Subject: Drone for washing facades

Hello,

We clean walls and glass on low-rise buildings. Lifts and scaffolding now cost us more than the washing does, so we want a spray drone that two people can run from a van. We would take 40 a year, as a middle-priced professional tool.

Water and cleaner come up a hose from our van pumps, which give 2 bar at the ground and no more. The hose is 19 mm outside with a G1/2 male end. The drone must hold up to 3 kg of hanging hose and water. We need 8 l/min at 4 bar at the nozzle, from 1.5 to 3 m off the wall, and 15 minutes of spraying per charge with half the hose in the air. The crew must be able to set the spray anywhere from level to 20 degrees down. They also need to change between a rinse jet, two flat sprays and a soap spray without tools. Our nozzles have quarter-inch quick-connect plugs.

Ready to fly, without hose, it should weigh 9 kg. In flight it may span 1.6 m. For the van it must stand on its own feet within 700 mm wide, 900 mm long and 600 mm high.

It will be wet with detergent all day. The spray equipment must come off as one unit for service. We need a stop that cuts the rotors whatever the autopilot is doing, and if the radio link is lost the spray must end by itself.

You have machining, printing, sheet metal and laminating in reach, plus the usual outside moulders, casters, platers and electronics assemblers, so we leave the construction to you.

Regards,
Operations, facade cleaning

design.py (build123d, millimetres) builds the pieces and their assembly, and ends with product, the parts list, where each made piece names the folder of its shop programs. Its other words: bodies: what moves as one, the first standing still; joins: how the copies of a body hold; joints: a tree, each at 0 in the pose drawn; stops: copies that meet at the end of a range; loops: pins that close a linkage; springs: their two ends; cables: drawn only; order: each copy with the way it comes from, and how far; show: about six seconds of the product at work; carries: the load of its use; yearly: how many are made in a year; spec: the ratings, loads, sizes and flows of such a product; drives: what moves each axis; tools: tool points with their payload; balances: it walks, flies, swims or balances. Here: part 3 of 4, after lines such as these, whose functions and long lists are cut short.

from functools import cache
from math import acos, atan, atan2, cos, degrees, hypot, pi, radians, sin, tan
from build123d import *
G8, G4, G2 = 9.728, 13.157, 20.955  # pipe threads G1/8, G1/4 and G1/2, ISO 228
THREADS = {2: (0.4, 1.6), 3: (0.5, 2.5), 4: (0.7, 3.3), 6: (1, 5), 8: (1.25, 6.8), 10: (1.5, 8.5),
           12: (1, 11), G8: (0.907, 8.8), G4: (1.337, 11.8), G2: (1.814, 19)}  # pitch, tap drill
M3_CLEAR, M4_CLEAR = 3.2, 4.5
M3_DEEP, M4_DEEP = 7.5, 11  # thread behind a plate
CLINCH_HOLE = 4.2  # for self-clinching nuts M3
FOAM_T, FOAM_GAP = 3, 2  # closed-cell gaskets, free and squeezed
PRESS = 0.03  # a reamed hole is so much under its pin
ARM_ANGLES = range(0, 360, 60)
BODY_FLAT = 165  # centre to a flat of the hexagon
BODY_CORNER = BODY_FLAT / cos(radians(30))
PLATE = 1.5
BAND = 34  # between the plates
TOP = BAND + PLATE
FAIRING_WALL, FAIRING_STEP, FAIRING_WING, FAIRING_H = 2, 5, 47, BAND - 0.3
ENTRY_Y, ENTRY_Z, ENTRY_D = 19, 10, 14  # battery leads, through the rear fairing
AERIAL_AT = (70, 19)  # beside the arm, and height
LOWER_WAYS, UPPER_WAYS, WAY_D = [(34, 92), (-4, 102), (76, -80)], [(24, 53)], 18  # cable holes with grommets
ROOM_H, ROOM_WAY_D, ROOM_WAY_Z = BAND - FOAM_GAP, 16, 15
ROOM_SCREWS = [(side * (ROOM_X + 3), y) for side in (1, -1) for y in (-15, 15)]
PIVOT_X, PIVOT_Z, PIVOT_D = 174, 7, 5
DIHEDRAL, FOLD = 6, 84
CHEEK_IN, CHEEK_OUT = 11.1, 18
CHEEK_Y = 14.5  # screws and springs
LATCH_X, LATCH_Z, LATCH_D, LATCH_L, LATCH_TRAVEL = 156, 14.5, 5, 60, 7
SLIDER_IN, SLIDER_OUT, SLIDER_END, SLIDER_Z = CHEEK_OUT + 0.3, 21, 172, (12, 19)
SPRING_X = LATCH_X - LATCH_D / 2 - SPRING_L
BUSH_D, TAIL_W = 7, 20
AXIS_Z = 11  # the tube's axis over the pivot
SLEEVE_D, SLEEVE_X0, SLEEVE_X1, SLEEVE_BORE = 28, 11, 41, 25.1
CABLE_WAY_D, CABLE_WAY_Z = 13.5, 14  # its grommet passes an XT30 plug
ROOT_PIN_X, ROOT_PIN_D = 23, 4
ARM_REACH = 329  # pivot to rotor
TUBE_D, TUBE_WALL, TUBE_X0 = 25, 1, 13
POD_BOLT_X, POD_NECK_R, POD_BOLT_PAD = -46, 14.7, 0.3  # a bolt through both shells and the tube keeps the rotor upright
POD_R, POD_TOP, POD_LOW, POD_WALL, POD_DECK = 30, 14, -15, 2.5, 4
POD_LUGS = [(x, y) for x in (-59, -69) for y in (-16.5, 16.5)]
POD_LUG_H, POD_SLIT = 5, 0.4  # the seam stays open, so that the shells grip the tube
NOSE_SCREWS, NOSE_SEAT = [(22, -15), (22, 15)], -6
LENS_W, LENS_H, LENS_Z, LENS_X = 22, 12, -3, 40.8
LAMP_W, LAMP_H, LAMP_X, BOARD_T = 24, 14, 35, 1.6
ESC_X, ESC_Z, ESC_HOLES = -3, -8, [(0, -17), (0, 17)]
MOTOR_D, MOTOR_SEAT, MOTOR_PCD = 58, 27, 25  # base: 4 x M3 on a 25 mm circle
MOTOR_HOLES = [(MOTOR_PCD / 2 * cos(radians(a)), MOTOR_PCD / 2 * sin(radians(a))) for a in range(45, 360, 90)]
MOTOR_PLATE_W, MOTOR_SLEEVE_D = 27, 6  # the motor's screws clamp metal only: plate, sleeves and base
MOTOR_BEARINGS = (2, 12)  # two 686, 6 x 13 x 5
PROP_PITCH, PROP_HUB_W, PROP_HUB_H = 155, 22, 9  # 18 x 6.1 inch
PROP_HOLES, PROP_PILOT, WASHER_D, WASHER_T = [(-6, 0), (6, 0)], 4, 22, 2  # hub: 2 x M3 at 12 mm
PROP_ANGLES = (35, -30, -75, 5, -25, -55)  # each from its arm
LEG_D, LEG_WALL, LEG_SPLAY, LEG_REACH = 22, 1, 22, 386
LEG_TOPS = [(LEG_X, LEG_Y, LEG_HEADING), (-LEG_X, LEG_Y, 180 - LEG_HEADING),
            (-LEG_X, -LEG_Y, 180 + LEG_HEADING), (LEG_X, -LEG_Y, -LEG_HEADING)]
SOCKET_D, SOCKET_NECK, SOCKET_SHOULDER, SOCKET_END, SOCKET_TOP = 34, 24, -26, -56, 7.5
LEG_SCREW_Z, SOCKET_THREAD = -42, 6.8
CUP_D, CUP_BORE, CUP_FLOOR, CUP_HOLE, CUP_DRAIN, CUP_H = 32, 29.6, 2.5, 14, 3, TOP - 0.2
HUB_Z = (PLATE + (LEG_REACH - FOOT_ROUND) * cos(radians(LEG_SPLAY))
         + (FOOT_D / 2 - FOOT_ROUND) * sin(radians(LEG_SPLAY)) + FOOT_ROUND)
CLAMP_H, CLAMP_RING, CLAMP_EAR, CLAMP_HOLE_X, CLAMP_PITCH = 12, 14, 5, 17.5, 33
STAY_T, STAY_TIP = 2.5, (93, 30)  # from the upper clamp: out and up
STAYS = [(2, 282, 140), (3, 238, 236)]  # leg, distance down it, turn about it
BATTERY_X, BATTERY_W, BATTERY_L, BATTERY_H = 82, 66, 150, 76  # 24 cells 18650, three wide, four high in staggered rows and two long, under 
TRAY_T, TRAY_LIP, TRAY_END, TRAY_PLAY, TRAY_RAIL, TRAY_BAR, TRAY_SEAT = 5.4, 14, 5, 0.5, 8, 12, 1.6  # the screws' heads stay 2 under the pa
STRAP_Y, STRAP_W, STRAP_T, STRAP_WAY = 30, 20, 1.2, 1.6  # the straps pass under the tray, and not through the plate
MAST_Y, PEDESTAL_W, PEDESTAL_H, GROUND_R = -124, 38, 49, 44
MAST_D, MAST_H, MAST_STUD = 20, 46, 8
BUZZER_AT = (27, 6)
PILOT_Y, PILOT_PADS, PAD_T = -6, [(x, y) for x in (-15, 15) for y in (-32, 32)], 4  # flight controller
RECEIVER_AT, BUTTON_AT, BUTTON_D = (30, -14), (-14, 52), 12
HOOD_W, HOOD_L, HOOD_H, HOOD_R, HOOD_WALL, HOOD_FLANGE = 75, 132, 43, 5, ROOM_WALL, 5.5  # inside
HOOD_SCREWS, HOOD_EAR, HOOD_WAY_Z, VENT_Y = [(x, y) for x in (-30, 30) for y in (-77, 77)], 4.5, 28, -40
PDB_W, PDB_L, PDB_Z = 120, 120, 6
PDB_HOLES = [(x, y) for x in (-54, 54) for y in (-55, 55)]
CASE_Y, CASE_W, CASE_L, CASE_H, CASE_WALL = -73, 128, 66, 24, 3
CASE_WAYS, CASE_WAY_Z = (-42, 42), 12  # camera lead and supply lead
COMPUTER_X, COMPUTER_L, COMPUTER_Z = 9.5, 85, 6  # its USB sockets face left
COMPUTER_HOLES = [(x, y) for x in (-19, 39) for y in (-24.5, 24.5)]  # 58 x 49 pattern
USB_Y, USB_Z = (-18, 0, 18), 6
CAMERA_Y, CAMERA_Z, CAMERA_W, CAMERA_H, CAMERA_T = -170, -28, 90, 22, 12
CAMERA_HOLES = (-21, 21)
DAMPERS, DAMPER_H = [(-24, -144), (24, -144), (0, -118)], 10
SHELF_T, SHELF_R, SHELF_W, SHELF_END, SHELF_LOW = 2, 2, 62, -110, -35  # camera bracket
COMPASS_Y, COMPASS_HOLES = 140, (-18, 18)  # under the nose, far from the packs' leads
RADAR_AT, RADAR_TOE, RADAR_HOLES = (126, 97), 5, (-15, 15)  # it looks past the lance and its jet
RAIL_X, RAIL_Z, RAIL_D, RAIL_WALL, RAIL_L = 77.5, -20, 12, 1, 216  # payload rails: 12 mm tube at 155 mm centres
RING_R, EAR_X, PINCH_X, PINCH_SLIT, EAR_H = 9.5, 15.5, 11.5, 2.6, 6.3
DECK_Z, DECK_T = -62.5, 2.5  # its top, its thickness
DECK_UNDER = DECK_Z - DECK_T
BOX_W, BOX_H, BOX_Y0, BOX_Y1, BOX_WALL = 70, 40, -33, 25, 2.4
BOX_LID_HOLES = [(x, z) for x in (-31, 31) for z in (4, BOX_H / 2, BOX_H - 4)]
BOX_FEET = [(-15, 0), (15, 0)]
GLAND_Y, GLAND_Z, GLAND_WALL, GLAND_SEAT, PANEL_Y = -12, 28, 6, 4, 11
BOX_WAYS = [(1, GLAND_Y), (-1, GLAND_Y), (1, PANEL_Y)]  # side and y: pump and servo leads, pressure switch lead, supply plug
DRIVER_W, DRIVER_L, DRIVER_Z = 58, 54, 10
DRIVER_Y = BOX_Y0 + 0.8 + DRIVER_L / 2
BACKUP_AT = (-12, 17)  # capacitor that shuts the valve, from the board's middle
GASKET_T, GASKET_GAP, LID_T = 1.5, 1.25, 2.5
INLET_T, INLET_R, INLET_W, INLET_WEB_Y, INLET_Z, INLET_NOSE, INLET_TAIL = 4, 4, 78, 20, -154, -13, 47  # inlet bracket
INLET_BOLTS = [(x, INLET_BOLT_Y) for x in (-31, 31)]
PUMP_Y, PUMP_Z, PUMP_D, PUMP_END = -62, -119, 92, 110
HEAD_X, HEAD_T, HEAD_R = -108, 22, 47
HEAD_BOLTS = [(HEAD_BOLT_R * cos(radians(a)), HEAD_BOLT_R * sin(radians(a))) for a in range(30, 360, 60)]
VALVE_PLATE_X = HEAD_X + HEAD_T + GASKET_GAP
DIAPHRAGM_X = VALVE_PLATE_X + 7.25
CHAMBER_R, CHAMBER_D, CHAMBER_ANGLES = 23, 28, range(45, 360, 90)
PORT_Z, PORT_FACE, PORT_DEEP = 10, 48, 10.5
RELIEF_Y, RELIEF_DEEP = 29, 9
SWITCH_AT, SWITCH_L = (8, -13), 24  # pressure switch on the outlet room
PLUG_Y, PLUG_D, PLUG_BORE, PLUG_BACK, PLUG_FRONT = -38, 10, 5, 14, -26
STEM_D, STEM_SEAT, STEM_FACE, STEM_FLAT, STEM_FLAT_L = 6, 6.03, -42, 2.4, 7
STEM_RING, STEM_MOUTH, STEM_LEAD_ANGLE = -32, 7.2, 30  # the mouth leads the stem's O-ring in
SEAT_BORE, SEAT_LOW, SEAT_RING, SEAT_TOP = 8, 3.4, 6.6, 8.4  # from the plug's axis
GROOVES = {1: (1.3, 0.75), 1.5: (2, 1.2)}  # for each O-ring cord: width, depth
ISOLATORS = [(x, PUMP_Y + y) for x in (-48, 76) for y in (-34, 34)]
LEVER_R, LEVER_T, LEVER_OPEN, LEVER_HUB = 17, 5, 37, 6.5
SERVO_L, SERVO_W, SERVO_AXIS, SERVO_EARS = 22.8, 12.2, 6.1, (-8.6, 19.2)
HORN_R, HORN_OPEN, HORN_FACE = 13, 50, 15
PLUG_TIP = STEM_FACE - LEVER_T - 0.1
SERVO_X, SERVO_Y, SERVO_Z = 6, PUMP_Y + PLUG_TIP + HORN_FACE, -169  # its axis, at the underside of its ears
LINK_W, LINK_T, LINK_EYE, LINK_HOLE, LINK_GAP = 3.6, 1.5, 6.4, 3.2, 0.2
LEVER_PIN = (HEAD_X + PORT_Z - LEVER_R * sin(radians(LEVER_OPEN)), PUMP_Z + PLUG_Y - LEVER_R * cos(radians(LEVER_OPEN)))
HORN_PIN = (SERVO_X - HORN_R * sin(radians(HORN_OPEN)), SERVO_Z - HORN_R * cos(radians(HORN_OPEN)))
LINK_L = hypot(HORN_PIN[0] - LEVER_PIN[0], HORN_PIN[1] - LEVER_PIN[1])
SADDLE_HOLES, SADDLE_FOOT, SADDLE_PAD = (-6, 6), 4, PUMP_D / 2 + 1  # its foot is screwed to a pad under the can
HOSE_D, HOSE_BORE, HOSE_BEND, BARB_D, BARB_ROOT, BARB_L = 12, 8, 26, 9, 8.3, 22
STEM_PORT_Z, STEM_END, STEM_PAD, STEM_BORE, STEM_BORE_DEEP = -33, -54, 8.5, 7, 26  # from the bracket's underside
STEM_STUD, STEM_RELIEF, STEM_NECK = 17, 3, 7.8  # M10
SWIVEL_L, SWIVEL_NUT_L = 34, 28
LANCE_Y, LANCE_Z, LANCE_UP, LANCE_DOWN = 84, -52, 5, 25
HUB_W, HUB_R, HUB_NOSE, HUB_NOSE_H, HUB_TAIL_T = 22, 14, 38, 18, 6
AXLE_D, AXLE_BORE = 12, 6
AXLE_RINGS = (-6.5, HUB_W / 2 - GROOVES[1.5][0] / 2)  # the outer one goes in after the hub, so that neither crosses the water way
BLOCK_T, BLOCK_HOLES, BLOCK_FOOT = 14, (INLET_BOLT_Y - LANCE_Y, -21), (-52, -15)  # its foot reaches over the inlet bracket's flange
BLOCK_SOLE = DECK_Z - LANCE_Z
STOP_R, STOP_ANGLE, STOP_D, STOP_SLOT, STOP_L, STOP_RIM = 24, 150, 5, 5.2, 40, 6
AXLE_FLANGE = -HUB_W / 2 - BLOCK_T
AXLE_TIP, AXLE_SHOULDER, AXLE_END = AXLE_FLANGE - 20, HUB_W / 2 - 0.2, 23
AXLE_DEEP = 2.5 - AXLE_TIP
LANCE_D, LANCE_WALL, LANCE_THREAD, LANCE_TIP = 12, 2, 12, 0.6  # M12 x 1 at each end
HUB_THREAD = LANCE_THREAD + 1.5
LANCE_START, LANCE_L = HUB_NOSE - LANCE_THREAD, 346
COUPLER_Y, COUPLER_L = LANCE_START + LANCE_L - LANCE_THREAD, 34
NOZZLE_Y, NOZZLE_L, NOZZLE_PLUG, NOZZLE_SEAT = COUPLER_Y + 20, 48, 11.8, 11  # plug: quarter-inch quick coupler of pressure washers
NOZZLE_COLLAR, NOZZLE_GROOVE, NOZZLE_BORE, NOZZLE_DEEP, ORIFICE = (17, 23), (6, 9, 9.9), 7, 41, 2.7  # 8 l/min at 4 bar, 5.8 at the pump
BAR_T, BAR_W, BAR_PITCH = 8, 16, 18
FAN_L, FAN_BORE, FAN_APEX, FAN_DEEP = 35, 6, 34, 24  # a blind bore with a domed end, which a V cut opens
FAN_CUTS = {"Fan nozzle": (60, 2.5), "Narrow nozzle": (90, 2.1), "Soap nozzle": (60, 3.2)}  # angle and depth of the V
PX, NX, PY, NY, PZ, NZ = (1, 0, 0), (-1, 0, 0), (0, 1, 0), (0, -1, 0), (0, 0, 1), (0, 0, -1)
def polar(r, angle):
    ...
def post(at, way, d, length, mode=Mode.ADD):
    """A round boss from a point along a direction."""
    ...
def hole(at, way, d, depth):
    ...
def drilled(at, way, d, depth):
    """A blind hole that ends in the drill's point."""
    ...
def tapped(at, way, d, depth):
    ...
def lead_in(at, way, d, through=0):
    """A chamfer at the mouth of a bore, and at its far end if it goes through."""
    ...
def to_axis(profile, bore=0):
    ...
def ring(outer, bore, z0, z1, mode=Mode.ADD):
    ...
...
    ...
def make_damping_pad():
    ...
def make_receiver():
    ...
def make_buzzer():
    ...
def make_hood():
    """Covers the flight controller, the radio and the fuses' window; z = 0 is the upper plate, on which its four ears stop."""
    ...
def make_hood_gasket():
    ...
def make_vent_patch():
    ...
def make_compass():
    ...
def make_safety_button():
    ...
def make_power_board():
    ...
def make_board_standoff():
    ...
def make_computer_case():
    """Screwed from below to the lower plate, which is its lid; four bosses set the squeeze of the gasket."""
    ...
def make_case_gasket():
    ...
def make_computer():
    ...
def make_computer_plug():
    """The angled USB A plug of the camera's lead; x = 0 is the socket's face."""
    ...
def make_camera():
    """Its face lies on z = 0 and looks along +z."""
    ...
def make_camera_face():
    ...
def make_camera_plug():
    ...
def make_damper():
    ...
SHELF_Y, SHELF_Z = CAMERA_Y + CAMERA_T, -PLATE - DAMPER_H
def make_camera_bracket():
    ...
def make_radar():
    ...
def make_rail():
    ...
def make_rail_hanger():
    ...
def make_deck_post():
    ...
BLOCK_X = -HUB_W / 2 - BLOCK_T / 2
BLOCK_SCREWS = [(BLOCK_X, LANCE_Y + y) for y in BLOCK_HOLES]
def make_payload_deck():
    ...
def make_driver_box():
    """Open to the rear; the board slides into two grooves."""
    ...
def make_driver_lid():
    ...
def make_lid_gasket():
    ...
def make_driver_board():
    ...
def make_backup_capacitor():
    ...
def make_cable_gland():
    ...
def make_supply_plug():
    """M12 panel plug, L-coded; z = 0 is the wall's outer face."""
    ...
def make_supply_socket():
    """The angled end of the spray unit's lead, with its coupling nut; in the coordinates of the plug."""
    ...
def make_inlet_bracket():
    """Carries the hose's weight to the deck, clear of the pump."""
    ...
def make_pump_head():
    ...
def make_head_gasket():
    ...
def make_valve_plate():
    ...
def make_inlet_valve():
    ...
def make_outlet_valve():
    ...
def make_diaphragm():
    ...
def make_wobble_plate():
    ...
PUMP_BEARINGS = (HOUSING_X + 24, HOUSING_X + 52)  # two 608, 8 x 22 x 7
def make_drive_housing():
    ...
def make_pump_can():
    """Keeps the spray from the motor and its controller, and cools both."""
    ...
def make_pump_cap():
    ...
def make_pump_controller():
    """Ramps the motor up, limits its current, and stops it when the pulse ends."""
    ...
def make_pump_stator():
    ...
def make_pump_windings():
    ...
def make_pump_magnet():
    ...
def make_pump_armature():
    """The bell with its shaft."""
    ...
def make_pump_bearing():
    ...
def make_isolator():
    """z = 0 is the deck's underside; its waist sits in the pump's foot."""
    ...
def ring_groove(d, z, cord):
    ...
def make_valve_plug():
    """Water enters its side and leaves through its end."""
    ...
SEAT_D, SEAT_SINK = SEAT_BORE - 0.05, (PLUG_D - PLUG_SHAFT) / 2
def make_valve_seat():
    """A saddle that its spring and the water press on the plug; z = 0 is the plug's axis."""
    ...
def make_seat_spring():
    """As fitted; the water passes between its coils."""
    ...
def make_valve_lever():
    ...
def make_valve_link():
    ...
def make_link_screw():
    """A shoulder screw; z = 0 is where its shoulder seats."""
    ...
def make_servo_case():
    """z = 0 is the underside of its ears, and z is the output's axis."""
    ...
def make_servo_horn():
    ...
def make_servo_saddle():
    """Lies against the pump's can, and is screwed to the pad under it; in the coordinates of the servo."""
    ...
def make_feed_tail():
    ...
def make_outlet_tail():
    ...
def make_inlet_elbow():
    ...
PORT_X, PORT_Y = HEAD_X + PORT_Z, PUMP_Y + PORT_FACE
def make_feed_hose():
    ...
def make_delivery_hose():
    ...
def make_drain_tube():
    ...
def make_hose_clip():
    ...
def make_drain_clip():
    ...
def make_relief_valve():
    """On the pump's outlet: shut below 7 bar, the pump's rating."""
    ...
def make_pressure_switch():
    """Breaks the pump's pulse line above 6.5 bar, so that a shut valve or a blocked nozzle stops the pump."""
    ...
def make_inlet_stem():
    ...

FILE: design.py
def make_swivel_spindle():
    with BuildPart() as spindle:
        revolve(to_axis([(G4 / 2, 8), (G4 / 2, 0), (7, 0), (8, -3), (8, -8), (6, -11), (6, -SWIVEL_L - 8), (7.5, -SWIVEL_L - 8), (7.5, -SWIVEL_L - 11)]), Axis.Z)
        add(hexagon(17, -SWIVEL_L + 3, -12))
        hole((0, 0, 8), NZ, 8, SWIVEL_L + 20)
    return spindle.part


def make_swivel_nut():
    with BuildPart() as nut:
        add(hexagon(24, -SWIVEL_NUT_L, -1))
        post((0, 0, -1), PZ, 16, 3.9)
        hole((0, 0, 3), NZ, 12.06, 12)
        hole((0, 0, -7.95), NZ, 15.4, 8)
        hole((0, 0, -SWIVEL_NUT_L), PZ, G2, 13)
    return nut.part


def make_strainer():
    with BuildPart() as strainer:
        with BuildSketch():
            Circle(G2 / 2 - 0.1)
            Circle(1.2, mode=Mode.SUBTRACT)
            with PolarLocations(4, 7):
                Circle(1.2, mode=Mode.SUBTRACT)
        extrude(amount=2.4)
    return strainer.part


def make_hose_end():
    with BuildPart() as end:
        revolve(to_axis([(G2 / 2, 11), (G2 / 2, 0), (7, 0), (7, -3), (9.5, -4), (9.5, -9), (7, -11), (7, -42)], 10), Axis.Z)
    return end.part


def make_hose_sleeve():
    with BuildPart() as sleeve:
        revolve(to_axis([(9, -14), (10.5, -15), (10.5, -29), (10, -29), (10, -42)], 14), Axis.Z)
        add(hexagon(23, -60, -29))
        hole((0, 0, -29), NZ, 14, 13)
        hole((0, 0, -42), NZ, 19, 18)
        with Locations((0, 0, -21.5)):
            with PolarLocations(11, 12):
                Cylinder(1.2, 11, mode=Mode.SUBTRACT)
    return sleeve.part


# ================================================================ lance: z is the aircraft's x, x is forward and y is up
STOP_AT = polar(STOP_R, STOP_ANGLE)


def make_lance_block():
    with BuildPart() as stand:
        with BuildSketch() as side:
            Circle(HUB_R)
            with Locations(STOP_AT):
                Circle(STOP_RIM + 0.5)
            Polygon((BLOCK_FOOT[0], BLOCK_SOLE), (0, BLOCK_SOLE), (0, HUB_R - 1), (STOP_AT[0], STOP_AT[1] + 2), (BLOCK_FOOT[0], BLOCK_SOLE + 16), align=None)
            fillet(inside_corners(side), 3.2)
            Circle(AXLE_D / 2, mode=Mode.SUBTRACT)
        extrude(amount=BLOCK_T)
        hole((*STOP_AT, 0), PZ, STOP_D - PRESS, BLOCK_T)
        lead_in((0, 0, 0), PZ, AXLE_D, BLOCK_T)
        for x in BLOCK_HOLES:
            tapped((x, BLOCK_SOLE, BLOCK_T / 2), PY, 4, M4_DEEP)
        hole((0, 0, BLOCK_T / 2), PX, 4, HUB_R)
    return stand.part


STOP_ARC = (STOP_ANGLE - LANCE_UP + 0.2, STOP_ANGLE + LANCE_DOWN - 0.2)


def stop_slot(width=STOP_SLOT):
    with BuildSketch() as slot:
        SlotArc(Edge.make_circle(STOP_R, start_angle=STOP_ARC[0], end_angle=STOP_ARC[1]), width)
    return slot.sketch


def hub_outline(tail=False):
    with BuildSketch() as side:
        Circle(HUB_R)
        with Locations((HUB_NOSE / 2, 0)):
            Rectangle(HUB_NOSE, HUB_NOSE_H)
        if tail:
            add(stop_slot(2 * STOP_RIM))
            Polygon(*(polar(r, a) for r, a in ((STOP_R, STOP_ARC[0] - 13), (STOP_R, STOP_ARC[1] + 13), (HUB_R - 1, STOP_ARC[1] + 45), (HUB_R - 1, STOP_ARC[0] - 45))), align=None)
        fillet(inside_corners(side), 4.2)
    return side.sketch


def make_lance_hub():
    """The slot in its tail ends the lance's swing on the stop pin."""
    with BuildPart() as hub:
        extrude(hub_outline(), HUB_W)
        extrude(hub_outline(tail=True), HUB_TAIL_T)
        extrude(stop_slot(), HUB_TAIL_T, dir=PZ, mode=Mode.SUBTRACT)
        hole((0, 0, 0), PZ, AXLE_D, HUB_W)
        tapped((HUB_NOSE, 0, HUB_W / 2), NX, LANCE_D, HUB_THREAD)
        hole((0, 0, HUB_W / 2), PX, AXLE_BORE, HUB_NOSE)
        lead_in((0, 0, 0), PZ, AXLE_D, HUB_W)
    return hub.part


def make_lance_washer():
    """The stop pin keeps it from turning, so that both faces of the hub brake and the lever can't work loose."""
    with BuildPart() as plate:
        with BuildSketch() as plan:
            Circle(HUB_R)
            with Locations(Location((STOP_AT[0] / 2, STOP_AT[1] / 2), STOP_ANGLE)):
                SlotCenterToCenter(STOP_R, 2 * STOP_RIM)
            fillet(inside_corners(plan), 4)
            Circle(3.2, mode=Mode.SUBTRACT)
            with Locations(STOP_AT):
                Circle(STOP_SLOT / 2, mode=Mode.SUBTRACT)
        extrude(amount=DECK_T)
    return plate.part


def make_clamping_lever():
    """Its seat lies on z = 0; the lever lifts off its teeth, and can be set back."""
    with BuildPart() as lever:
        for x, z, width, high in ((0, 14, 8.7, 7), (13.5, 17, 7.6, 6), (29, 24, 9, 6), (45, 27, 9.5, 5.6)):
            with BuildSketch(Plane((x, 0, z), x_dir=PY, z_dir=PX)):
                Ellipse(width / 2, high / 2)
        loft()
        revolve(to_axis([(4.75, 0), (5.25, 0.5), (5.25, 3.5), (7, 3.5), (6.2, 19), (5.2, 20)]), Axis.Z)
        hole((0, 0, 0), PZ, 6, 10)
    return lever.part


AXLE_SHAFT, AXLE_WAIST, AXLE_PORT, AXLE_RELIEF = AXLE_D - 0.05, (5, 9.6), 4.5, (2, 4.6)  # waist and relief: width, diameter
AXLE_SPIGOT, AXLE_STEP = AXLE_SHAFT - 2 * GROOVES[1.5][1], AXLE_RINGS[1] - GROOVES[1.5][0] / 2  # the outer O-ring's seat, which the washer closes
AXLE_PROFILE = [(HOSE_BORE / 2 - 0.2, AXLE_TIP), (BARB_D / 2, AXLE_TIP + 4), (BARB_ROOT / 2, AXLE_TIP + 4), (BARB_ROOT / 2, AXLE_FLANGE - 3), (7.5, AXLE_FLANGE - 3), (7.5, AXLE_FLANGE),
                (AXLE_SHAFT / 2, AXLE_FLANGE), (AXLE_SHAFT / 2, AXLE_STEP - 0.2), (AXLE_SHAFT / 2 - 0.2, AXLE_STEP), (AXLE_SPIGOT / 2, AXLE_STEP),
                (AXLE_SPIGOT / 2, AXLE_SHOULDER - 0.2), (AXLE_SPIGOT / 2 - 0.2, AXLE_SHOULDER), (3, AXLE_SHOULDER), (3, AXLE_END - 0.7), (2.3, AXLE_END)]


def make_lance_axle():
    """Hollow: it brings the water from the hose into the hub."""
    with BuildPart() as axle:
        revolve(to_axis(AXLE_PROFILE), Axis.Z)
        ring_groove(AXLE_SHAFT, AXLE_RINGS[0], 1.5)
        ring(AXLE_D + 1, AXLE_WAIST[1], -AXLE_WAIST[0] / 2, AXLE_WAIST[0] / 2, Mode.SUBTRACT)
        ring(7, AXLE_RELIEF[1], AXLE_SHOULDER, AXLE_SHOULDER + AXLE_RELIEF[0], Mode.SUBTRACT)
        drilled((0, 0, AXLE_TIP), PZ, AXLE_BORE, AXLE_DEEP)
        hole((0, 0, 0), PX, AXLE_PORT, AXLE_D)
    return axle.part


def make_lance_tube():
    with BuildPart() as tube:
        r = LANCE_D / 2
        revolve(to_axis([(r - LANCE_TIP, 0), (r, LANCE_TIP), (r, LANCE_L - LANCE_TIP), (r - LANCE_TIP, LANCE_L)], LANCE_D - 2 * LANCE_WALL), Axis.Z)
    return tube.part


def make_quick_coupler():
    bead = NOZZLE_Y - COUPLER_Y + (NOZZLE_GROOVE[0] + NOZZLE_GROOVE[1]) / 2
    with BuildPart() as coupler:
        add(hexagon(17, 0, 11))
        revolve(to_axis([(8, 11), (8, 14), (11, 14), (11, 18), (10.5, 19), (10.5, 29), (11, 30), (11, COUPLER_L)]), Axis.Z)
        hole((0, 0, 0), PZ, LANCE_D, LANCE_THREAD + 1)
        hole((0, 0, 0), PZ, 7, COUPLER_L)
        hole((0, 0, NOZZLE_Y - COUPLER_Y), PZ, NOZZLE_PLUG + 0.06, COUPLER_L)
        with Locations((0, 0, bead)):
            with PolarLocations(NOZZLE_GROOVE[2] / 2 + 1.55, 4):  # locking balls
                Sphere(1.5)
    return coupler.part


def nozzle_profile(length):
    seat = NOZZLE_COLLAR[1] + BAR_T
    tip = [(5, length - 3), (3.5, length)] if length > FAN_L else [(4.5, length)]
    return [(NOZZLE_PLUG / 2 - 0.6, 0), (NOZZLE_PLUG / 2, 0.6), (NOZZLE_PLUG / 2, NOZZLE_COLLAR[0]), (6.5, NOZZLE_COLLAR[0]), (6.5, NOZZLE_COLLAR[1]),
            (NOZZLE_SEAT / 2, NOZZLE_COLLAR[1]), (NOZZLE_SEAT / 2, seat), (5, seat + 2), *tip]


def nozzle_body(length, deep):
    with BuildPart() as body:
        revolve(to_axis(nozzle_profile(length)), Axis.Z)
        ring(NOZZLE_PLUG + 1, NOZZLE_GROOVE[2], *NOZZLE_GROOVE[:2], Mode.SUBTRACT)
        drilled((0, 0, 0), PZ, NOZZLE_BORE, deep)
    return body.part


def make_jet_nozzle():
    with BuildPart() as nozzle:
        add(nozzle_body(NOZZLE_L, NOZZLE_DEEP))
        hole((0, 0, 0), PZ, ORIFICE, NOZZLE_L)
    return nozzle.part


def flat_fan(angle, depth):
    """The dome turns the water inward from both sides, and it leaves the lens-shaped opening as a sheet along the V."""
    centre, half = FAN_APEX - FAN_BORE / 2, depth * tan(radians(angle / 2))
    with BuildPart() as nozzle:
        add(nozzle_body(FAN_L, FAN_DEEP))
        hole((0, 0, 0), PZ, FAN_BORE, centre)
        with Locations((0, 0, centre)):
            Sphere(FAN_BORE / 2, mode=Mode.SUBTRACT)
        with BuildSketch(Plane.XZ):
            Polygon((0, FAN_L - depth), (half, FAN_L), (-half, FAN_L), align=None)
        extrude(amount=NOZZLE_SEAT, both=True, mode=Mode.SUBTRACT)
    return nozzle.part


def make_fan_nozzle():
    return flat_fan(*FAN_CUTS["Fan nozzle"])


def make_narrow_nozzle():
    return flat_fan(*FAN_CUTS["Narrow nozzle"])


def make_soap_nozzle():
    return flat_fan(*FAN_CUTS["Soap nozzle"])


BAR_HOLES = [(0, -k * BAR_PITCH) for k in range(4)]


def make_nozzle_bar():
    with BuildPart() as bar:
        with BuildSketch():
            SlotCenterPoint((0, BAR_HOLES[-1][1] / 2), BAR_HOLES[0], BAR_W)
            with Locations(*BAR_HOLES):
                Circle((NOZZLE_SEAT - PRESS) / 2, mode=Mode.SUBTRACT)
        extrude(amount=BAR_T)
        for x, y in BAR_HOLES:
            lead_in((x, y, 0), PZ, NOZZLE_SEAT - PRESS, BAR_T)
    return bar.part


# ================================================================ standard parts
def key_socket(flats, z, depth):
    with BuildSketch(Plane.XY.offset(z)) as key:
        RegularPolygon(flats / 2, 6, major_radius=False)
    extrude(key.sketch, -depth, mode=Mode.SUBTRACT)


def shank(d, length):
    return [(0.38 * d, -length), (d / 2, 0.12 * d - length), (d / 2, 0)]


def button_screw(d, length):
    with BuildPart() as screw:
        revolve(to_axis([*shank(d, length), (0.95 * d, 0), (0.95 * d, 0.1 * d), (0.78 * d, 0.33 * d), (0.42 * d, 0.55 * d)]), Axis.Z)
        key_socket({3: 2, 4: 2.5}[d], 0.55 * d, 0.35 * d)
    return screw.part


def cap_screw(d, length):
    r = {3: 2.75, 4: 3.5}[d]
    with BuildPart() as screw:
        revolve(to_axis([*shank(d, length), (r, 0), (r, 0.9 * d), (r - 0.1 * d, d)]), Axis.Z)
        key_socket({3: 2.5, 4: 3}[d], d, 0.55 * d)
    return screw.part


def set_screw(d, length):
    with BuildPart() as screw:
        revolve(to_axis(shank(d, length)), Axis.Z)
        key_socket(d / 2, 0, 0.39 * length)
    return screw.part


def forming_screw(d, length):
    r, high = 0.95 * d, 0.83 * d
    with BuildPart() as screw:
        revolve(to_axis([(0.1 * d, -length), (d / 2, 0.8 * d - length), (d / 2, 0), (r, 0), (r, 0.58 * high), (0.65 * r, high)]), Axis.Z)
        with Locations((0, 0, high)):
            with PolarLocations(0, 2, angular_range=180):
                Box(d, d / 4, high, mode=Mode.SUBTRACT)
    return screw.part


def nut(d, flats, high, lock=0):
    with BuildPart() as body:
        add(hexagon(flats, 0, high))
        if lock:
            revolve(to_axis([(0.47 * flats, high), (0.4 * flats, lock)]), Axis.Z)
        hole((0, 0, 0), PZ, d, max(high, lock))
    return body.part


def clinch_nut():
    with BuildPart() as body:
        revolve(to_axis([(CLINCH_HOLE / 2, -0.9), (CLINCH_HOLE / 2, 0), (3.15, 0), (3.15, 1.5)], 3), Axis.Z)
    return body.part


def washer(bore, outer, thick):
    with BuildPart() as body:
        ring(outer, bore, 0, thick)
    return body.part


def dowel(d, length):
    with BuildPart() as pin:
        revolve(to_axis([(0.4 * d, 0), (d / 2, 0.1 * d), (d / 2, length - 0.1 * d), (0.4 * d, length)]), Axis.Z)
    return pin.part


def e_clip():
    with BuildPart() as clip:
        with BuildSketch():
            Circle(4.5)
            Circle(2, mode=Mode.SUBTRACT)
            Polygon((0, 1.7), (5, 1.7), (5, -1.7), (0, -1.7), align=None, mode=Mode.SUBTRACT)
        extrude(amount=0.7)
    return clip.part


def o_ring(bore, cord):
    with BuildPart() as seal:
        Torus((bore + cord) / 2, cord / 2)
    return seal.part


# ================================================================ places
def facing(at, way, x_dir=None):
    """A place whose z points along way."""
    return Plane(at, x_dir=x_dir, z_dir=way).location


HUB = Pos(0, 0, HUB_Z)
STATIONS = [HUB * Rot(0, 0, a) for a in ARM_ANGLES]
ARMS = [s * Pos(PIVOT_X, 0, PIVOT_Z) * Rot(0, -DIHEDRAL, 0) for s in STATIONS]
PODS = [a * Pos(ARM_REACH, 0, AXIS_Z) for a in ARMS]
MOTORS = [p * Pos(0, 0, POD_TOP) for p in PODS]
ROTORS = [m * Rot(0, 0, a) for m, a in zip(MOTORS, PROP_ANGLES)]

PROPS = [r * Pos(0, 0, MOTOR_SEAT) for r in ROTORS]
BLADES = [p * Rot(0, 0, a) for p in PROPS for a in (0, 180)]
LENSES = [p * facing((LENS_X, 0, LENS_Z), PX, PY) for p in PODS]
LEGS = [HUB * Pos(x, y, -PLATE) * Rot(0, 0, a) * Rot(0, -LEG_SPLAY, 0) for x, y, a in LEG_TOPS]
STAY_PLACES = [LEGS[k] * Pos(0, 0, -down) * Rot(0, 0, turn) for k, down, turn in STAYS]
CLAMPS = [s * Pos(0, 0, z) * Rot(0, 0, turn) for s in STAY_PLACES for _, z in STAY_HOLES for turn in (0, 180)]
CORNERS = {a: HUB * Rot(0, 0, a) for a in range(30, 360, 60)}
AERIALS = [CORNERS[a] * facing(wing(BODY_FLAT, *AERIAL_AT), (*polar(1, 30), 0), (*polar(1, 120), 0)) for a in (330, 30)]
PACKS = [HUB * Pos(side * BATTERY_X, 0, TOP) * Rot(0, 0, 90 - 90 * side) for side in (1, -1)]
PACK_PLUGS = [HUB * facing((62, -188, 23), (-0.7, -0.55, -0.42), (0, -0.42, 0.55)), HUB * facing((-72, -207, 30), (0.15, -0.3, -0.94), (0.94, 0, 0.15))]
MAST = HUB * Pos(0, MAST_Y, TOP + PEDESTAL_H)
HOOD = HUB * Pos(0, 0, TOP)
CASE = HUB * Pos(0, CASE_Y, -PLATE - CASE_H)
COMPUTER = CASE * Pos(COMPUTER_X, 0, COMPUTER_Z)
RADAR = HUB * Pos(*RADAR_AT, -PLATE) * Rot(0, 0, -RADAR_TOE) * Rot(180, 0, 0)
CAMERA = HUB * facing((0, CAMERA_Y, CAMERA_Z), NY, PX)
RAIL_CLAMPS = [HUB * facing((x, y, RAIL_Z), (0, -ear * x, 0), (0, 0, ear)) for places, ear in ((HANGERS, -1), (POSTS, 1)) for x, y in places]
BOX = HUB * Pos(0, 0, DECK_Z)
BOX_ENTRIES = [BOX * facing((side * BOX_W / 2, y, GLAND_Z), (side, 0, 0), PY) for side, y in BOX_WAYS]
LID = BOX * facing((0, BOX_Y0 - GASKET_GAP, 0), NY, PX)
PUMP = HUB * facing((0, PUMP_Y, PUMP_Z), PX, PY)
HEAD = PUMP * Pos(0, 0, HEAD_X)
PLUG = HUB * facing((PORT_X, PUMP_Y, PUMP_Z + PLUG_Y), PY, (sin(radians(LEVER_OPEN)), 0, cos(radians(LEVER_OPEN))))
SEAT = HEAD * Pos(0, PLUG_Y, PORT_Z - SEAT_SINK)
SERVO = HUB * facing((SERVO_X, SERVO_Y, SERVO_Z), NY, PX)
LINK_PINS = [HUB * facing((x, SERVO_Y - HORN_FACE, z), NY, PX) for x, z in (HORN_PIN, LEVER_PIN)]
LINK = LINK_PINS[1] * Rot(0, 0, degrees(atan2(HORN_PIN[1] - LEVER_PIN[1], HORN_PIN[0] - LEVER_PIN[0]))) * Pos(LINK_L / 2, 0, LINK_GAP)
STEM = HUB * Pos(0, 0, INLET_Z)
SWIVEL = STEM * Pos(0, 0, STEM_END - SWIVEL_L)
HOSE_END = SWIVEL * Pos(0, 0, -SWIVEL_NUT_L)
AXLE = HUB * facing((0, LANCE_Y, LANCE_Z), PX, PY)
LANCE = AXLE * Rot(0, 90, 0)
SPARES = [LANCE * Pos(x, y, NOZZLE_Y) * Rot(0, 0, 90) for x, y in BAR_HOLES[1:]]
HOSE_CLIPS = [HUB * facing((STEM_PAD + 16, 0, INLET_Z + STEM_PORT_Z), PX, PY), HUB * facing((PORT_X + 18, 0, PUMP_Z), PX, PY),
              HUB * facing((PORT_X, PORT_Y + 17, PUMP_Z + PLUG_Y), PY, PX), HUB * facing((AXLE_FLANGE - 10, LANCE_Y, LANCE_Z), PX, PY)]


def from_above(points, z):
    return [HUB * Pos(x, y, z) for x, y in points]


def from_below(points, z):
    return [HUB * facing((x, y, z), NZ) for x, y in points]


def copies(piece, places):
    return [place * piece for place in places]


if __name__ == "__main__":
    m3x6, m3x8, m3x10, m4_washer, clinch = button_screw(3, 6), button_screw(3, 8), button_screw(3, 10), washer(4.3, 9, 0.8), clinch_nut()
    short_former, long_former, small_former = forming_screw(2.9, 9.5), forming_screw(2.9, 13), forming_screw(2.2, 6.5)
    m3_lock_nut, m4_lock_nut, lens, battery_plug = nut(3, 5.5, 2.4, 4), nut(4, 7, 3.2, 5), make_lens(), make_battery_plug()
    sides = (-1, 1)
    assembly = Compound(children=[
        HUB * Pos(0, 0, -PLATE) * make_lower_plate(),  # Lower plate-1
        HUB * Pos(0, 0, BAND) * make_upper_plate(),  # Upper plate-1
        *copies(make_plate_grommet(), from_above(LOWER_WAYS, 0) + from_above(UPPER_WAYS, TOP)),  # Plate grommet
        *copies(make_spacer(), from_above(SPACERS, 0)),  # Spacer
        HUB * make_room_wall(),  # Room wall-1
        HUB * Pos(0, 0, ROOM_H) * make_room_gasket(),  # Room gasket-1
        *copies(make_room_grommet(), [HUB * facing(*way) for way in ROOM_WAYS] + [HOOD * facing((0, -HOOD_L / 2 - HOOD_WALL, HOOD_WAY_Z), NY)]),  # Room grommet
        *copies(short_former, from_below(ROOM_SCREWS, -PLATE)),  # Room screw
        *copies(m3x8, from_below(BRACKET_SCREWS + SPACERS, -PLATE)),  # Lower screw
        *copies(m3x8, from_above(BRACKET_SCREWS + SPACERS, TOP)),  # Upper screw
        *copies(make_fairing(), [CORNERS[a] for a in (90, 150, 210)]),  # Fairing
        *copies(make_aerial_fairing(), [CORNERS[a] for a in (330, 30)]),  # Aerial fairing
        CORNERS[270] * make_rear_fairing(),  # Rear fairing-1
        *copies(make_entry_grommet(), [CORNERS[270] * facing(wing(BODY_FLAT, BODY_CORNER / 2 - ENTRY_Y, ENTRY_Z, k), (*polar(1, k * 30), 0)) for k in sides]),  # Entry grommet
        AERIALS[0] * make_link_aerial(),  # Link aerial-1
        AERIALS[1] * make_control_aerial(),  # Control aerial-1
        *copies(nut(6, 10, 3), [a * facing((0, 0, -FAIRING_WALL), NZ, PY) for a in AERIALS]),  # Aerial nut

        *copies(make_hinge_bracket(), STATIONS),  # Hinge bracket
        *copies(dowel(LATCH_D, LATCH_L), [s * facing((LATCH_X, -LATCH_L / 2, LATCH_Z), PY) for s in STATIONS]),  # Latch pin
        *copies(make_latch_slider(), STATIONS),  # Latch slider
        *copies(make_latch_knob(), [s * facing((LATCH_X, k * SLIDER_OUT, LATCH_Z), (0, k, 0)) for s in STATIONS for k in sides]),  # Latch knob
        *copies(make_latch_spring(), [s * facing((SPRING_X, k * CHEEK_Y, LATCH_Z), PX) for s in STATIONS for k in sides]),  # Latch spring
        *copies(set_screw(4, 4), [s * facing((SPRING_X - 4, k * CHEEK_Y, LATCH_Z), NX) for s in STATIONS for k in sides]),  # Spring screw
        *copies(make_hinge_pin(), [s * facing((PIVOT_X, -CHEEK_OUT, PIVOT_Z), NY) for s in STATIONS]),  # Hinge pin
        *copies(e_clip(), [s * facing((PIVOT_X, CHEEK_OUT + 0.12, PIVOT_Z), PY, NX) for s in STATIONS]),  # Hinge clip
        *copies(make_arm_root(), ARMS),  # Arm root
        *copies(make_hinge_bush(), [a * facing((0, k * TAIL_W / 2, 0), (0, k, 0)) for a in ARMS for k in sides]),  # Hinge bush
        *copies(make_root_grommet(), [a * facing((0, 0, CABLE_WAY_Z), PX) for a in ARMS]),  # Root grommet
        *copies(make_arm_tube(), [a * Pos(TUBE_X0, 0, AXIS_Z) * Rot(0, 90, 0) for a in ARMS]),  # Arm tube
        *copies(dowel(ROOT_PIN_D, SLEEVE_D), [a * facing((ROOT_PIN_X, -SLEEVE_D / 2, AXIS_Z), PY) for a in ARMS]),  # Root pin
        *copies(make_collar(), [a * facing((SLEEVE_X1, 0, AXIS_Z), PX) for a in ARMS]),  # Collar

        *copies(make_pod_top(), PODS),  # Pod top
        *copies(make_pod_bottom(), PODS),  # Pod bottom
        *copies(long_former, [p * Pos(x, y, POD_LUG_H) for p in PODS for x, y in POD_LUGS]),  # Pod screw
        *copies(long_former, [p * facing((x, y, NOSE_SEAT), NZ) for p in PODS for x, y in NOSE_SCREWS]),  # Nose screw
        *copies(cap_screw(3, 35), [p * Pos(POD_BOLT_X, 0, POD_NECK_R + POD_BOLT_PAD) for p in PODS]),  # Pod bolt
        *copies(m3_lock_nut, [p * facing((POD_BOLT_X, 0, -POD_NECK_R - POD_BOLT_PAD), NZ) for p in PODS]),  # Pod nut
        *copies(make_speed_controller(), [p * Pos(ESC_X, 0, ESC_Z) for p in PODS]),  # Speed controller
        *copies(small_former, [p * Pos(ESC_X + x, y, ESC_Z + BOARD_T) for p in PODS for x, y in ESC_HOLES]),  # Controller screw
        *copies(make_lamp_board(), [p * facing((LAMP_X, 0, LENS_Z), PX, PY) for p in PODS]),  # Lamp board
        *copies(lens, LENSES[0::3]),  # Green lens
        *copies(lens, LENSES[1:3]),  # Red lens
        *copies(lens, LENSES[4:6]),  # Blue lens
        *copies(make_motor_base(), MOTORS),  # Motor base
        *copies(make_motor_core(), MOTORS),  # Motor stator
        *copies(make_motor_windings(), MOTORS),  # Motor windings
        *copies(make_motor_bearing(), [m * Pos(0, 0, z) for m in MOTORS for z in MOTOR_BEARINGS]),  # Motor bearing
        *copies(make_motor_shaft(), ROTORS),  # Motor shaft
        *copies(make_motor_bell(), ROTORS),  # Motor bell
        *copies(make_motor_magnets(), ROTORS),  # Motor magnets
        *copies(washer(M3_CLEAR, MOTOR_SLEEVE_D, POD_DECK), [m * Pos(x, y, -POD_DECK) for m in MOTORS for x, y in MOTOR_HOLES]),  # Motor sleeve
        *copies(make_motor_plate(), [m * Pos(0, 0, -POD_DECK - PLATE) for m in MOTORS]),  # Motor plate
        *copies(m3x10, [m * facing((x, y, -POD_DECK - PLATE), NZ) for m in MOTORS for x, y in MOTOR_HOLES]),  # Motor screw
        *copies(make_propeller_hub(), PROPS),  # Propeller hub
        *copies(make_propeller_ccw(), [b for k, b in enumerate(BLADES) if k % 4 < 2]),  # Propeller CCW
        *copies(make_propeller_cw(), [b for k, b in enumerate(BLADES) if k % 4 > 1]),  # Propeller CW
        *copies(make_propeller_washer(), [p * Pos(0, 0, PROP_HUB_H) for p in PROPS]),  # Propeller washer
        *copies(cap_screw(3, 16), [p * Pos(x, y, PROP_HUB_H + WASHER_T) for p in PROPS for x, y in PROP_HOLES]),  # Propeller screw

        *copies(make_leg_socket(), LEGS),  # Leg socket
        *copies(make_leg_cup(), [HUB * Pos(x, y, 0) * Rot(0, 0, a) for x, y, a in LEG_TOPS]),  # Leg cup
        *copies(m3x10, from_above(SOCKET_SCREWS, CUP_FLOOR)),  # Socket screw
        *copies(make_leg(), [leg * Pos(0, 0, SOCKET_SHOULDER) for leg in LEGS]),  # Leg
        *copies(m3x6, [leg * facing((0, k * LEG_D / 2, LEG_SCREW_Z), (0, k, 0)) for leg in LEGS for k in sides]),  # Leg screw
        *copies(make_foot(), [leg * Pos(0, 0, -LEG_REACH) for leg in LEGS]),  # Foot
        *copies(make_leg_clamp(), CLAMPS),  # Leg clamp
        *copies(cap_screw(3, 12), [c * facing((CLAMP_HOLE_X, STAY_T / 2 + CLAMP_EAR, 0), PY) for c in CLAMPS]),  # Clamp screw
        *copies(make_leg_bracket(), [s * facing((0, STAY_T / 2, 0), NY, PX) for s in STAY_PLACES]),  # Leg bracket

        *copies(make_battery_tray(), PACKS),  # Battery tray
        *copies(m3x6, from_above(TRAY_SCREWS, TOP + TRAY_SEAT)),  # Tray screw
        *copies(clinch, from_below(TRAY_SCREWS + HOOD_SCREWS, BAND)),  # Deck nut
        *copies(short_former, from_below(PEDESTAL_SCREWS, BAND)),  # Pedestal screw
        *copies(make_battery(), from_above([(side * BATTERY_X, 0) for side in (1, -1)], TOP + TRAY_T)),  # Battery
        *copies(make_battery_strap(), [p * Pos(0, k * STRAP_Y, STRAP_WAY) for p in PACKS for k in sides]),  # Battery strap
        PACK_PLUGS[0] * battery_plug,  # Right battery plug-1
        PACK_PLUGS[1] * battery_plug,  # Left battery plug-1
        MAST * Pos(0, 0, -PEDESTAL_H) * make_pedestal(),  # Pedestal-1
        MAST * make_aerial_plate(),  # Aerial plate-1
        *copies(short_former, from_above(PEDESTAL_SCREWS, TOP + PEDESTAL_H + PLATE)),  # Aerial plate screw
        MAST * Pos(0, 0, PLATE) * make_satellite_aerial(),  # Satellite aerial-1
        MAST * Rot(180, 0, 0) * nut(MAST_STUD, 13, 4),  # Mast nut-1
        MAST * facing((*BUZZER_AT, 0), NZ, PX) * make_buzzer(),  # Buzzer-1
        *copies(make_damping_pad(), from_above([(x, PILOT_Y + y) for x, y in PILOT_PADS], TOP)),  # Damping pad
        HUB * Pos(0, PILOT_Y, TOP + PAD_T) * make_flight_controller(),  # Flight controller-1
        HOOD * Pos(*RECEIVER_AT) * make_receiver(),  # Receiver-1
        HOOD * make_hood(),  # Hood-1
        HOOD * Pos(0, 0, FOAM_GAP - FOAM_T) * make_hood_gasket(),  # Hood gasket-1
        *copies(m3x8, from_above(HOOD_SCREWS, TOP + HOOD_EAR)),  # Hood screw
        HOOD * facing((-HOOD_W / 2 - HOOD_WALL, VENT_Y, HOOD_WAY_Z), NX) * make_vent_patch(),  # Vent patch-1
        HOOD * Pos(*BUTTON_AT, HOOD_H + HOOD_WALL) * make_safety_button(),  # Safety button-1
        HOOD * facing((*BUTTON_AT, HOOD_H), NZ) * nut(BUTTON_D, 15, 3),  # Button nut-1
        *copies(make_board_standoff(), from_above(PDB_HOLES, 0)),  # Board standoff
        *copies(m3_lock_nut, from_below(PDB_HOLES, -PLATE)),  # Standoff nut
        HUB * Pos(0, 0, PDB_Z) * make_power_board(),  # Power board-1
        *copies(m3x6, from_above(PDB_HOLES, PDB_Z + BOARD_T)),  # Board screw
        CASE * make_computer_case(),  # Computer case-1
        CASE * Pos(0, 0, CASE_H - FOAM_GAP) * make_case_gasket(),  # Case gasket-1
        *copies(make_case_grommet(), [CASE * facing((x, -CASE_L / 2, CASE_WAY_Z), NY) for x in CASE_WAYS]),  # Case grommet
        COMPUTER * make_computer(),  # Computer-1
        COMPUTER * Pos(-COMPUTER_L / 2, USB_Y[1], USB_Z) * make_computer_plug(),  # Computer plug-1
        *copies(small_former, [COMPUTER * Pos(x, y, BOARD_T) for x, y in COMPUTER_HOLES]),  # Computer screw
        *copies(clinch, from_above(CASE_SCREWS, 0)),  # Case nut
        *copies(button_screw(3, 30), from_below(CASE_SCREWS, -PLATE - CASE_H)),  # Case screw
        *copies(make_damper(), from_above(DAMPERS, SHELF_Z)),  # Damper
        *copies(button_screw(3, 5), from_above(DAMPERS, 0) + from_below(DAMPERS, SHELF_Z - SHELF_T)),  # Damper screw
        HUB * make_camera_bracket(),  # Camera bracket-1
        CAMERA * make_camera(),  # Camera-1
        CAMERA * make_camera_face(),  # Camera face-1
        CAMERA * make_camera_plug(),  # Camera plug-1
        *copies(m3x6, [CAMERA * facing((x, 0, -CAMERA_T - SHELF_T), NZ) for x in CAMERA_HOLES]),  # Camera screw
        HUB * facing((0, COMPASS_Y, -PLATE), NZ, PX) * make_compass(),  # Compass-1
        *copies(m3x8, from_above(COMPASS_SCREWS, 0)),  # Compass screw
        RADAR * make_radar(),  # Radar-1
        *copies(m3x8, from_above(RADAR_SCREWS, 0)),  # Radar screw

        *copies(make_rail(), [HUB * facing((k * RAIL_X, 0, RAIL_Z), PY) for k in (1, -1)]),  # Rail
        *copies(make_rail_hanger(), RAIL_CLAMPS[:4]),  # Rail hanger
        *copies(m3x8, from_above(HANGER_SCREWS, 0)),  # Hanger screw
        *copies(make_deck_post(), RAIL_CLAMPS[4:]),  # Deck post
        *copies(cap_screw(3, 12), [c * facing((PINCH_X, -EAR_H, 0), NY) for c in RAIL_CLAMPS]),  # Pinch screw
        HUB * Pos(0, 0, DECK_UNDER) * make_payload_deck(),  # Payload deck-1
        *copies(button_screw(4, 12), from_below(POSTS + BLOCK_SCREWS[1:], DECK_UNDER)),  # Deck screw
        HUB * facing((*BLOCK_SCREWS[0], DECK_UNDER - INLET_T), NZ) * button_screw(4, 16),  # Block screw-1
        BOX * make_driver_box(),  # Driver box-1
        *copies(short_former, from_below(BOX_FEET, DECK_UNDER)),  # Box screw
        BOX * Pos(0, DRIVER_Y, DRIVER_Z) * make_driver_board(),  # Driver board-1
        BOX * Pos(BACKUP_AT[0], DRIVER_Y + BACKUP_AT[1], DRIVER_Z + BOARD_T) * make_backup_capacitor(),  # Backup capacitor-1
        LID * Pos(0, 0, -(GASKET_T + GASKET_GAP) / 2) * make_lid_gasket(),  # Lid gasket-1
        LID * make_driver_lid(),  # Driver lid-1
        *copies(long_former, [LID * Pos(x, z, LID_T) for x, z in BOX_LID_HOLES]),  # Lid screw
        *copies(make_cable_gland(), BOX_ENTRIES[:2]),  # Cable gland
        BOX_ENTRIES[2] * make_supply_plug(),  # Supply plug-1
        BOX_ENTRIES[2] * make_supply_socket(),  # Supply socket-1
        *copies(nut(12, 15, 3), [entry * facing((0, 0, -GLAND_SEAT), NZ, PX) for entry in BOX_ENTRIES]),  # Gland nut
        HUB * make_inlet_bracket(),  # Inlet bracket-1
        *copies(button_screw(4, 16), from_above(INLET_BOLTS, DECK_Z)),  # Inlet bolt
        *copies(m4_lock_nut, from_below(INLET_BOLTS, DECK_UNDER - INLET_T)),  # Inlet bolt nut

        PUMP * make_pump_can(),  # Pump can-1
        PUMP * make_pump_cap(),  # Pump end cap-1
        PUMP * make_pump_controller(),  # Pump controller-1
        PUMP * make_pump_stator(),  # Pump stator-1
        PUMP * make_pump_windings(),  # Pump windings-1
        PUMP * make_pump_magnet(),  # Pump magnet-1
        PUMP * make_pump_armature(),  # Pump armature-1
        *copies(make_pump_bearing(), [PUMP * Pos(0, 0, z) for z in PUMP_BEARINGS]),  # Pump bearing
        PUMP * make_drive_housing(),  # Pump housing-1
        PUMP * make_wobble_plate(),  # Wobble plate-1
        PUMP * make_diaphragm(),  # Diaphragm-1
        PUMP * make_valve_plate(),  # Valve plate-1
        *copies(make_inlet_valve(), [PUMP * Pos(*polar(29, a), DIAPHRAGM_X - 4.5) for a in CHAMBER_ANGLES]),  # Inlet valve
        PUMP * facing((0, 0, VALVE_PLATE_X), NZ) * make_outlet_valve(),  # Outlet valve-1
        *copies(make_isolator(), from_above(ISOLATORS, DECK_UNDER)),  # Isolator
        *copies(button_screw(4, 20), from_above(ISOLATORS, DECK_Z)),  # Pump bolt
        *copies(m4_washer, from_below(ISOLATORS, DECK_UNDER - 11)),  # Pump washer
        *copies(m4_lock_nut, from_below(ISOLATORS, DECK_UNDER - 11.8)),  # Pump nut
        HEAD * make_pump_head(),  # Pump head-1
        HEAD * Pos(0, 0, HEAD_T - (GASKET_T - GASKET_GAP) / 2) * make_head_gasket(),  # Head gasket-1
        *copies(m4_washer, [HEAD * facing((x, y, 0), NZ) for x, y in HEAD_BOLTS]),  # Head washer
        *copies(cap_screw(4, 40), [HEAD * facing((x, y, -0.8), NZ) for x, y in HEAD_BOLTS]),  # Head screw
        PLUG * make_valve_plug(),  # Valve plug-1
        SEAT * make_valve_seat(),  # Valve seat-1
        SEAT * Pos(0, 0, SEAT_RING) * o_ring(6.5, 1),  # Seat seal-1
        SEAT * Pos(0, 0, SEAT_TOP) * make_seat_spring(),  # Seat spring-1
        PLUG * Pos(0, 0, STEM_RING) * o_ring(4.5, 1),  # Stem seal-1
        PLUG * Pos(0, 0, PLUG_TIP) * make_valve_lever(),  # Valve lever-1
        PLUG * facing((0, STEM_FLAT + 4, PLUG_TIP + LEVER_T / 2), PY) * set_screw(3, 4),  # Lever screw-1
        LINK * make_valve_link(),  # Valve link-1
        *copies(make_link_screw(), LINK_PINS),  # Link screw
        SERVO * make_servo_saddle(),  # Servo saddle-1
        *copies(m3x10, from_below([(SERVO_X + x, PUMP_Y) for x in SADDLE_HOLES], PUMP_Z - SADDLE_PAD - SADDLE_FOOT)),  # Saddle screw
        SERVO * make_servo_case(),  # Servo case-1
        SERVO * Rot(0, 0, 270 - HORN_OPEN) * make_servo_horn(),  # Servo horn-1
        *copies(forming_screw(2.2, 9.5), [SERVO * Pos(x, 0, 2.5) for x in SERVO_EARS]),  # Servo screw
        HEAD * facing((0, RELIEF_Y, 0), NZ, PX) * make_relief_valve(),  # Relief valve-1
        HEAD * facing((*SWITCH_AT, 0), NZ, PX) * make_pressure_switch(),  # Pressure switch-1
        HUB * make_drain_tube(),  # Drain tube-1
        HEAD * facing((0, RELIEF_Y, -22), NZ, PX) * make_drain_clip(),  # Drain clip-1

        STEM * make_inlet_stem(),  # Inlet stem-1
        STEM * Pos(0, 0, INLET_T) * nut(10, 16, 8.4, 11.4),  # Stem nut-1
        STEM * Pos(0, 0, STEM_END) * make_swivel_spindle(),  # Swivel spindle-1
        SWIVEL * make_swivel_nut(),  # Swivel nut-1
        HOSE_END * Pos(0, 0, 10.8) * make_strainer(),  # Strainer-1
        HOSE_END * make_hose_end(),  # Hose end-1
        HOSE_END * make_hose_sleeve(),  # Hose sleeve-1
        STEM * facing((STEM_PAD, 0, STEM_PORT_Z), PX, PZ) * make_feed_tail(),  # Feed tail-1
        HUB * facing((PORT_X, PORT_Y, PUMP_Z), PY, PX) * make_inlet_elbow(),  # Inlet elbow-1
        HUB * facing((PORT_X, PORT_Y, PUMP_Z + PLUG_Y), PY, PZ) * make_outlet_tail(),  # Outlet tail-1
        HUB * make_feed_hose(),  # Feed hose-1
        HUB * make_delivery_hose(),  # Delivery hose-1
        *copies(make_hose_clip(), HOSE_CLIPS),  # Hose clip
        AXLE * Pos(0, 0, AXLE_FLANGE) * make_lance_block(),  # Lance block-1
        AXLE * Pos(*STOP_AT, AXLE_FLANGE) * dowel(STOP_D, STOP_L),  # Stop pin-1
        AXLE * make_lance_axle(),  # Lance axle-1
        AXLE * facing((AXLE_SHAFT / 2 + 8, 0, BLOCK_X), PX) * set_screw(4, 8),  # Axle screw-1
        *copies(o_ring(9, 1.5), [AXLE * Pos(0, 0, z) for z in AXLE_RINGS]),  # Axle seal
        AXLE * Pos(0, 0, -HUB_W / 2) * make_lance_hub(),  # Lance hub-1
        AXLE * Pos(0, 0, HUB_W / 2) * make_lance_washer(),  # Lance washer-1
        AXLE * Pos(0, 0, HUB_W / 2 + DECK_T) * washer(6.2, 12.5, 0.7),  # Disc spring-1
        AXLE * Pos(0, 0, HUB_W / 2 + DECK_T + 0.7) * Rot(0, 0, -30) * make_clamping_lever(),  # Lance nut-1
        LANCE * Pos(0, 0, LANCE_START) * make_lance_tube(),  # Lance tube-1
        LANCE * Pos(0, 0, COUPLER_Y) * make_quick_coupler(),  # Quick coupler-1
        LANCE * Pos(0, 0, NOZZLE_Y) * make_jet_nozzle(),  # Jet nozzle-1

        SPARES[0] * make_narrow_nozzle(),  # Narrow nozzle-1
        SPARES[1] * make_fan_nozzle(),  # Fan nozzle-1
        SPARES[2] * make_soap_nozzle(),  # Soap nozzle-1
        LANCE * Pos(0, 0, NOZZLE_Y + NOZZLE_COLLAR[1]) * make_nozzle_bar(),  # Nozzle bar-1
    ])


# ================================================================ product
def spot(place, x=0, y=0, z=0):
    return [round(v, 3) for v in (place * Pos(x, y, z)).position]


def way(place, direction):
    return [round(v, 6) for v in (place * Pos(*direction)).position - place.position]


def nth(name, k, each=1):
    """The copies of a piece that belong to arm or leg k."""
    return [f"{name}-{k * each + i + 1}" for i in range(each)]


def span(name, first, last):
    return [f"{name}-{i}" for i in range(first, last + 1)]


def put(names, direction=None, travel=20, place=HUB):
    names = [names] if isinstance(names, str) else names
    return {"put": names, "from": way(place, direction), "travel": travel} if direction else {"put": names}


def group(name, *steps):
    return {"group": name, "steps": list(steps)}


def threaded(name, how="threaded"):
    return {"put": [name] if isinstance(name, str) else name, "in_place": how}


def made(folder, material, finish, **more):
    return {"folder": folder, "material": material, "finish": finish, **more}


def bought(name, material, finish, grams, *threads, **more):
    return {"bought": name, "material": material, "finish": finish, "grams": grams, **({"threads": list(threads)} if threads else {}), **more}


def thread(male, d, start, end, pitch=None):
    return {"male": male, "d": d, "pitch": pitch or THREADS[d][0], "from": list(start), "to": list(end)}


def stainless(size):
    return {"bought": size, "finish": "stainless steel"}


ALU, SHEET_ALU, HARD_ALU, STEEL, RUBBER = "aluminium 6061-T6", "aluminium 5052-H32", "aluminium 7075-T6", "stainless steel 303", "rubber EPDM"
BLACK, TURQUOISE, BEIGE, FOAM = "black anodised", "#3fb6e0 plastic", "#9a9380 plastic", "foam"
MOTOR = "brushless outrunner motor 5210, 170 KV, 44 V 700 W, sealed bearings"
PROPELLER = "folding carbon propeller 18 x 6.1 inch, sold in pairs of opposite hand"
PUMP_UNIT = "diaphragm pump drive with valve plate, 48 V 150 W brushless motor and its controller (soft start, 5 A limit), 8 l/min, 7 bar"
SERVO_UNIT = "digital servo micro 20 g, steel gears, 0.5 N m, 5 V, waterproof"
CAMERA_UNIT = "stereo tracking camera 5 V 1.5 W, with USB lead"
SWIVEL_UNIT = "hose swivel G1/4 male to G1/2 female, 20 bar"
HOSE_UNIT = "hose end G1/2 with sleeve, on 19 mm supply hose, 20 bar"

pieces = {
    "Lower plate": made("lower_plate", HARD_ALU, BLACK),
    "Upper plate": made("upper_plate", HARD_ALU, BLACK),
    "Spacer": made("spacer", ALU, BLACK),
    "Fairing": made("fairing", "PETG", TURQUOISE),
    "Aerial fairing": made("aerial_fairing", "PETG", TURQUOISE),
    "Rear fairing": made("rear_fairing", "PETG", TURQUOISE),
    "Hinge bracket": made("hinge_bracket", ALU, BLACK),
    "Latch knob": made("latch_knob", ALU, "#b0142c anodised"),
    "Latch spring": made("latch_spring", "stainless steel 304", "stainless steel"),
    "Arm root": made("arm_root", ALU, BLACK),
    "Arm tube": made("arm_tube", ALU, "#2b2b2b paint"),
    "Collar": made("collar", ALU, "#f06a28 anodised"),
    "Pod top": made("pod_top", "PA12", "black plastic"),
    "Pod bottom": made("pod_bottom", "PA12", "black plastic"),
    "Lamp board": made("lamp_board", "FR4", "white"),
    "Green lens": made("lens", "resin", "#3cf078 plastic"),
    "Red lens": made("lens", "resin", "#f03c28 plastic"),
    "Blue lens": made("lens", "resin", "#5aa8ff plastic"),
    "Propeller washer": made("propeller_washer", SHEET_ALU, BLACK),
    "Leg socket": made("leg_socket", ALU, BLACK),
    "Leg": made("leg", HARD_ALU, "#2b2b2b paint"),
    "Leg clamp": made("leg_clamp", ALU, BLACK),
    "Leg bracket": made("leg_bracket", HARD_ALU, BLACK),
    "Battery tray": made("battery_tray", "PETG", TURQUOISE),
    "Pedestal": made("pedestal", "PETG", "#303236 plastic"),
    "Aerial plate": made("aerial_plate", HARD_ALU, BLACK),
    "Power board": made("power_board", "FR4", "green"),
    "Computer case": made("computer_case", "PETG", TURQUOISE),
    "Camera bracket": made("camera_bracket", SHEET_ALU, BLACK),
    "Rail": made("rail", ALU, BLACK),
    "Rail hanger": made("rail_hanger", ALU, BLACK),
    "Deck post": made("deck_post", ALU, BLACK),
    "Payload deck": made("payload_deck", HARD_ALU, BLACK),
    "Driver box": made("driver_box", "PETG", BEIGE),
    "Driver lid": made("driver_lid", "PETG", BEIGE),
    "Lid gasket": made("lid_gasket", RUBBER, "black rubber"),
    "Driver board": made("driver_board", "FR4", "green"),
    "Inlet bracket": made("inlet_bracket", SHEET_ALU, BLACK),
    "Pump head": made("pump_head", "acetal (POM)", "black plastic"),
    "Head gasket": made("head_gasket", RUBBER, "black rubber"),
    "Valve plug": made("valve_plug", STEEL, "stainless steel"),
    "Valve lever": made("valve_lever", ALU, BLACK),
    "Valve link": made("valve_link", SHEET_ALU, "aluminium"),
    "Servo saddle": made("servo_saddle", "PA12", "#55575c plastic"),
    "Inlet stem": made("inlet_stem", STEEL, "stainless steel", threads=[thread(True, 10, (0, 0, STEM_RELIEF), (0, 0, STEM_STUD))]),
    "Lance block": made("lance_block", ALU, BLACK),
    "Lance axle": made("lance_axle", STEEL, "stainless steel"),
    "Lance hub": made("lance_hub", ALU, BLACK, threads=[thread(False, LANCE_D, (HUB_NOSE, 0, HUB_W / 2), (HUB_NOSE - HUB_THREAD, 0, HUB_W / 2))]),
    "Lance tube": made("lance_tube", "stainless steel 304", "stainless steel",
                       threads=[thread(True, LANCE_D, (0, 0, 0), (0, 0, LANCE_THREAD + 1)), thread(True, LANCE_D, (0, 0, LANCE_L), (0, 0, LANCE_L - LANCE_THREAD - 1))]),
    "Jet nozzle": made("jet_nozzle", STEEL, "stainless steel"),
    "Fan nozzle": made("fan_nozzle", STEEL, "stainless steel"),
    "Nozzle bar": made("nozzle_bar", ALU, "aluminium"),
    "Leg cup": made("leg_cup", ALU, BLACK),
    "Valve seat": made("valve_seat", "PTFE", "white plastic"),
    "Narrow nozzle": made("narrow_nozzle", STEEL, "stainless steel"),
    "Soap nozzle": made("soap_nozzle", STEEL, "stainless steel"),
    "Lance washer": made("lance_washer", HARD_ALU, BLACK),
    "Latch slider": made("latch_slider", "PA12", "black plastic"),
    "Motor plate": made("motor_plate", HARD_ALU, BLACK),
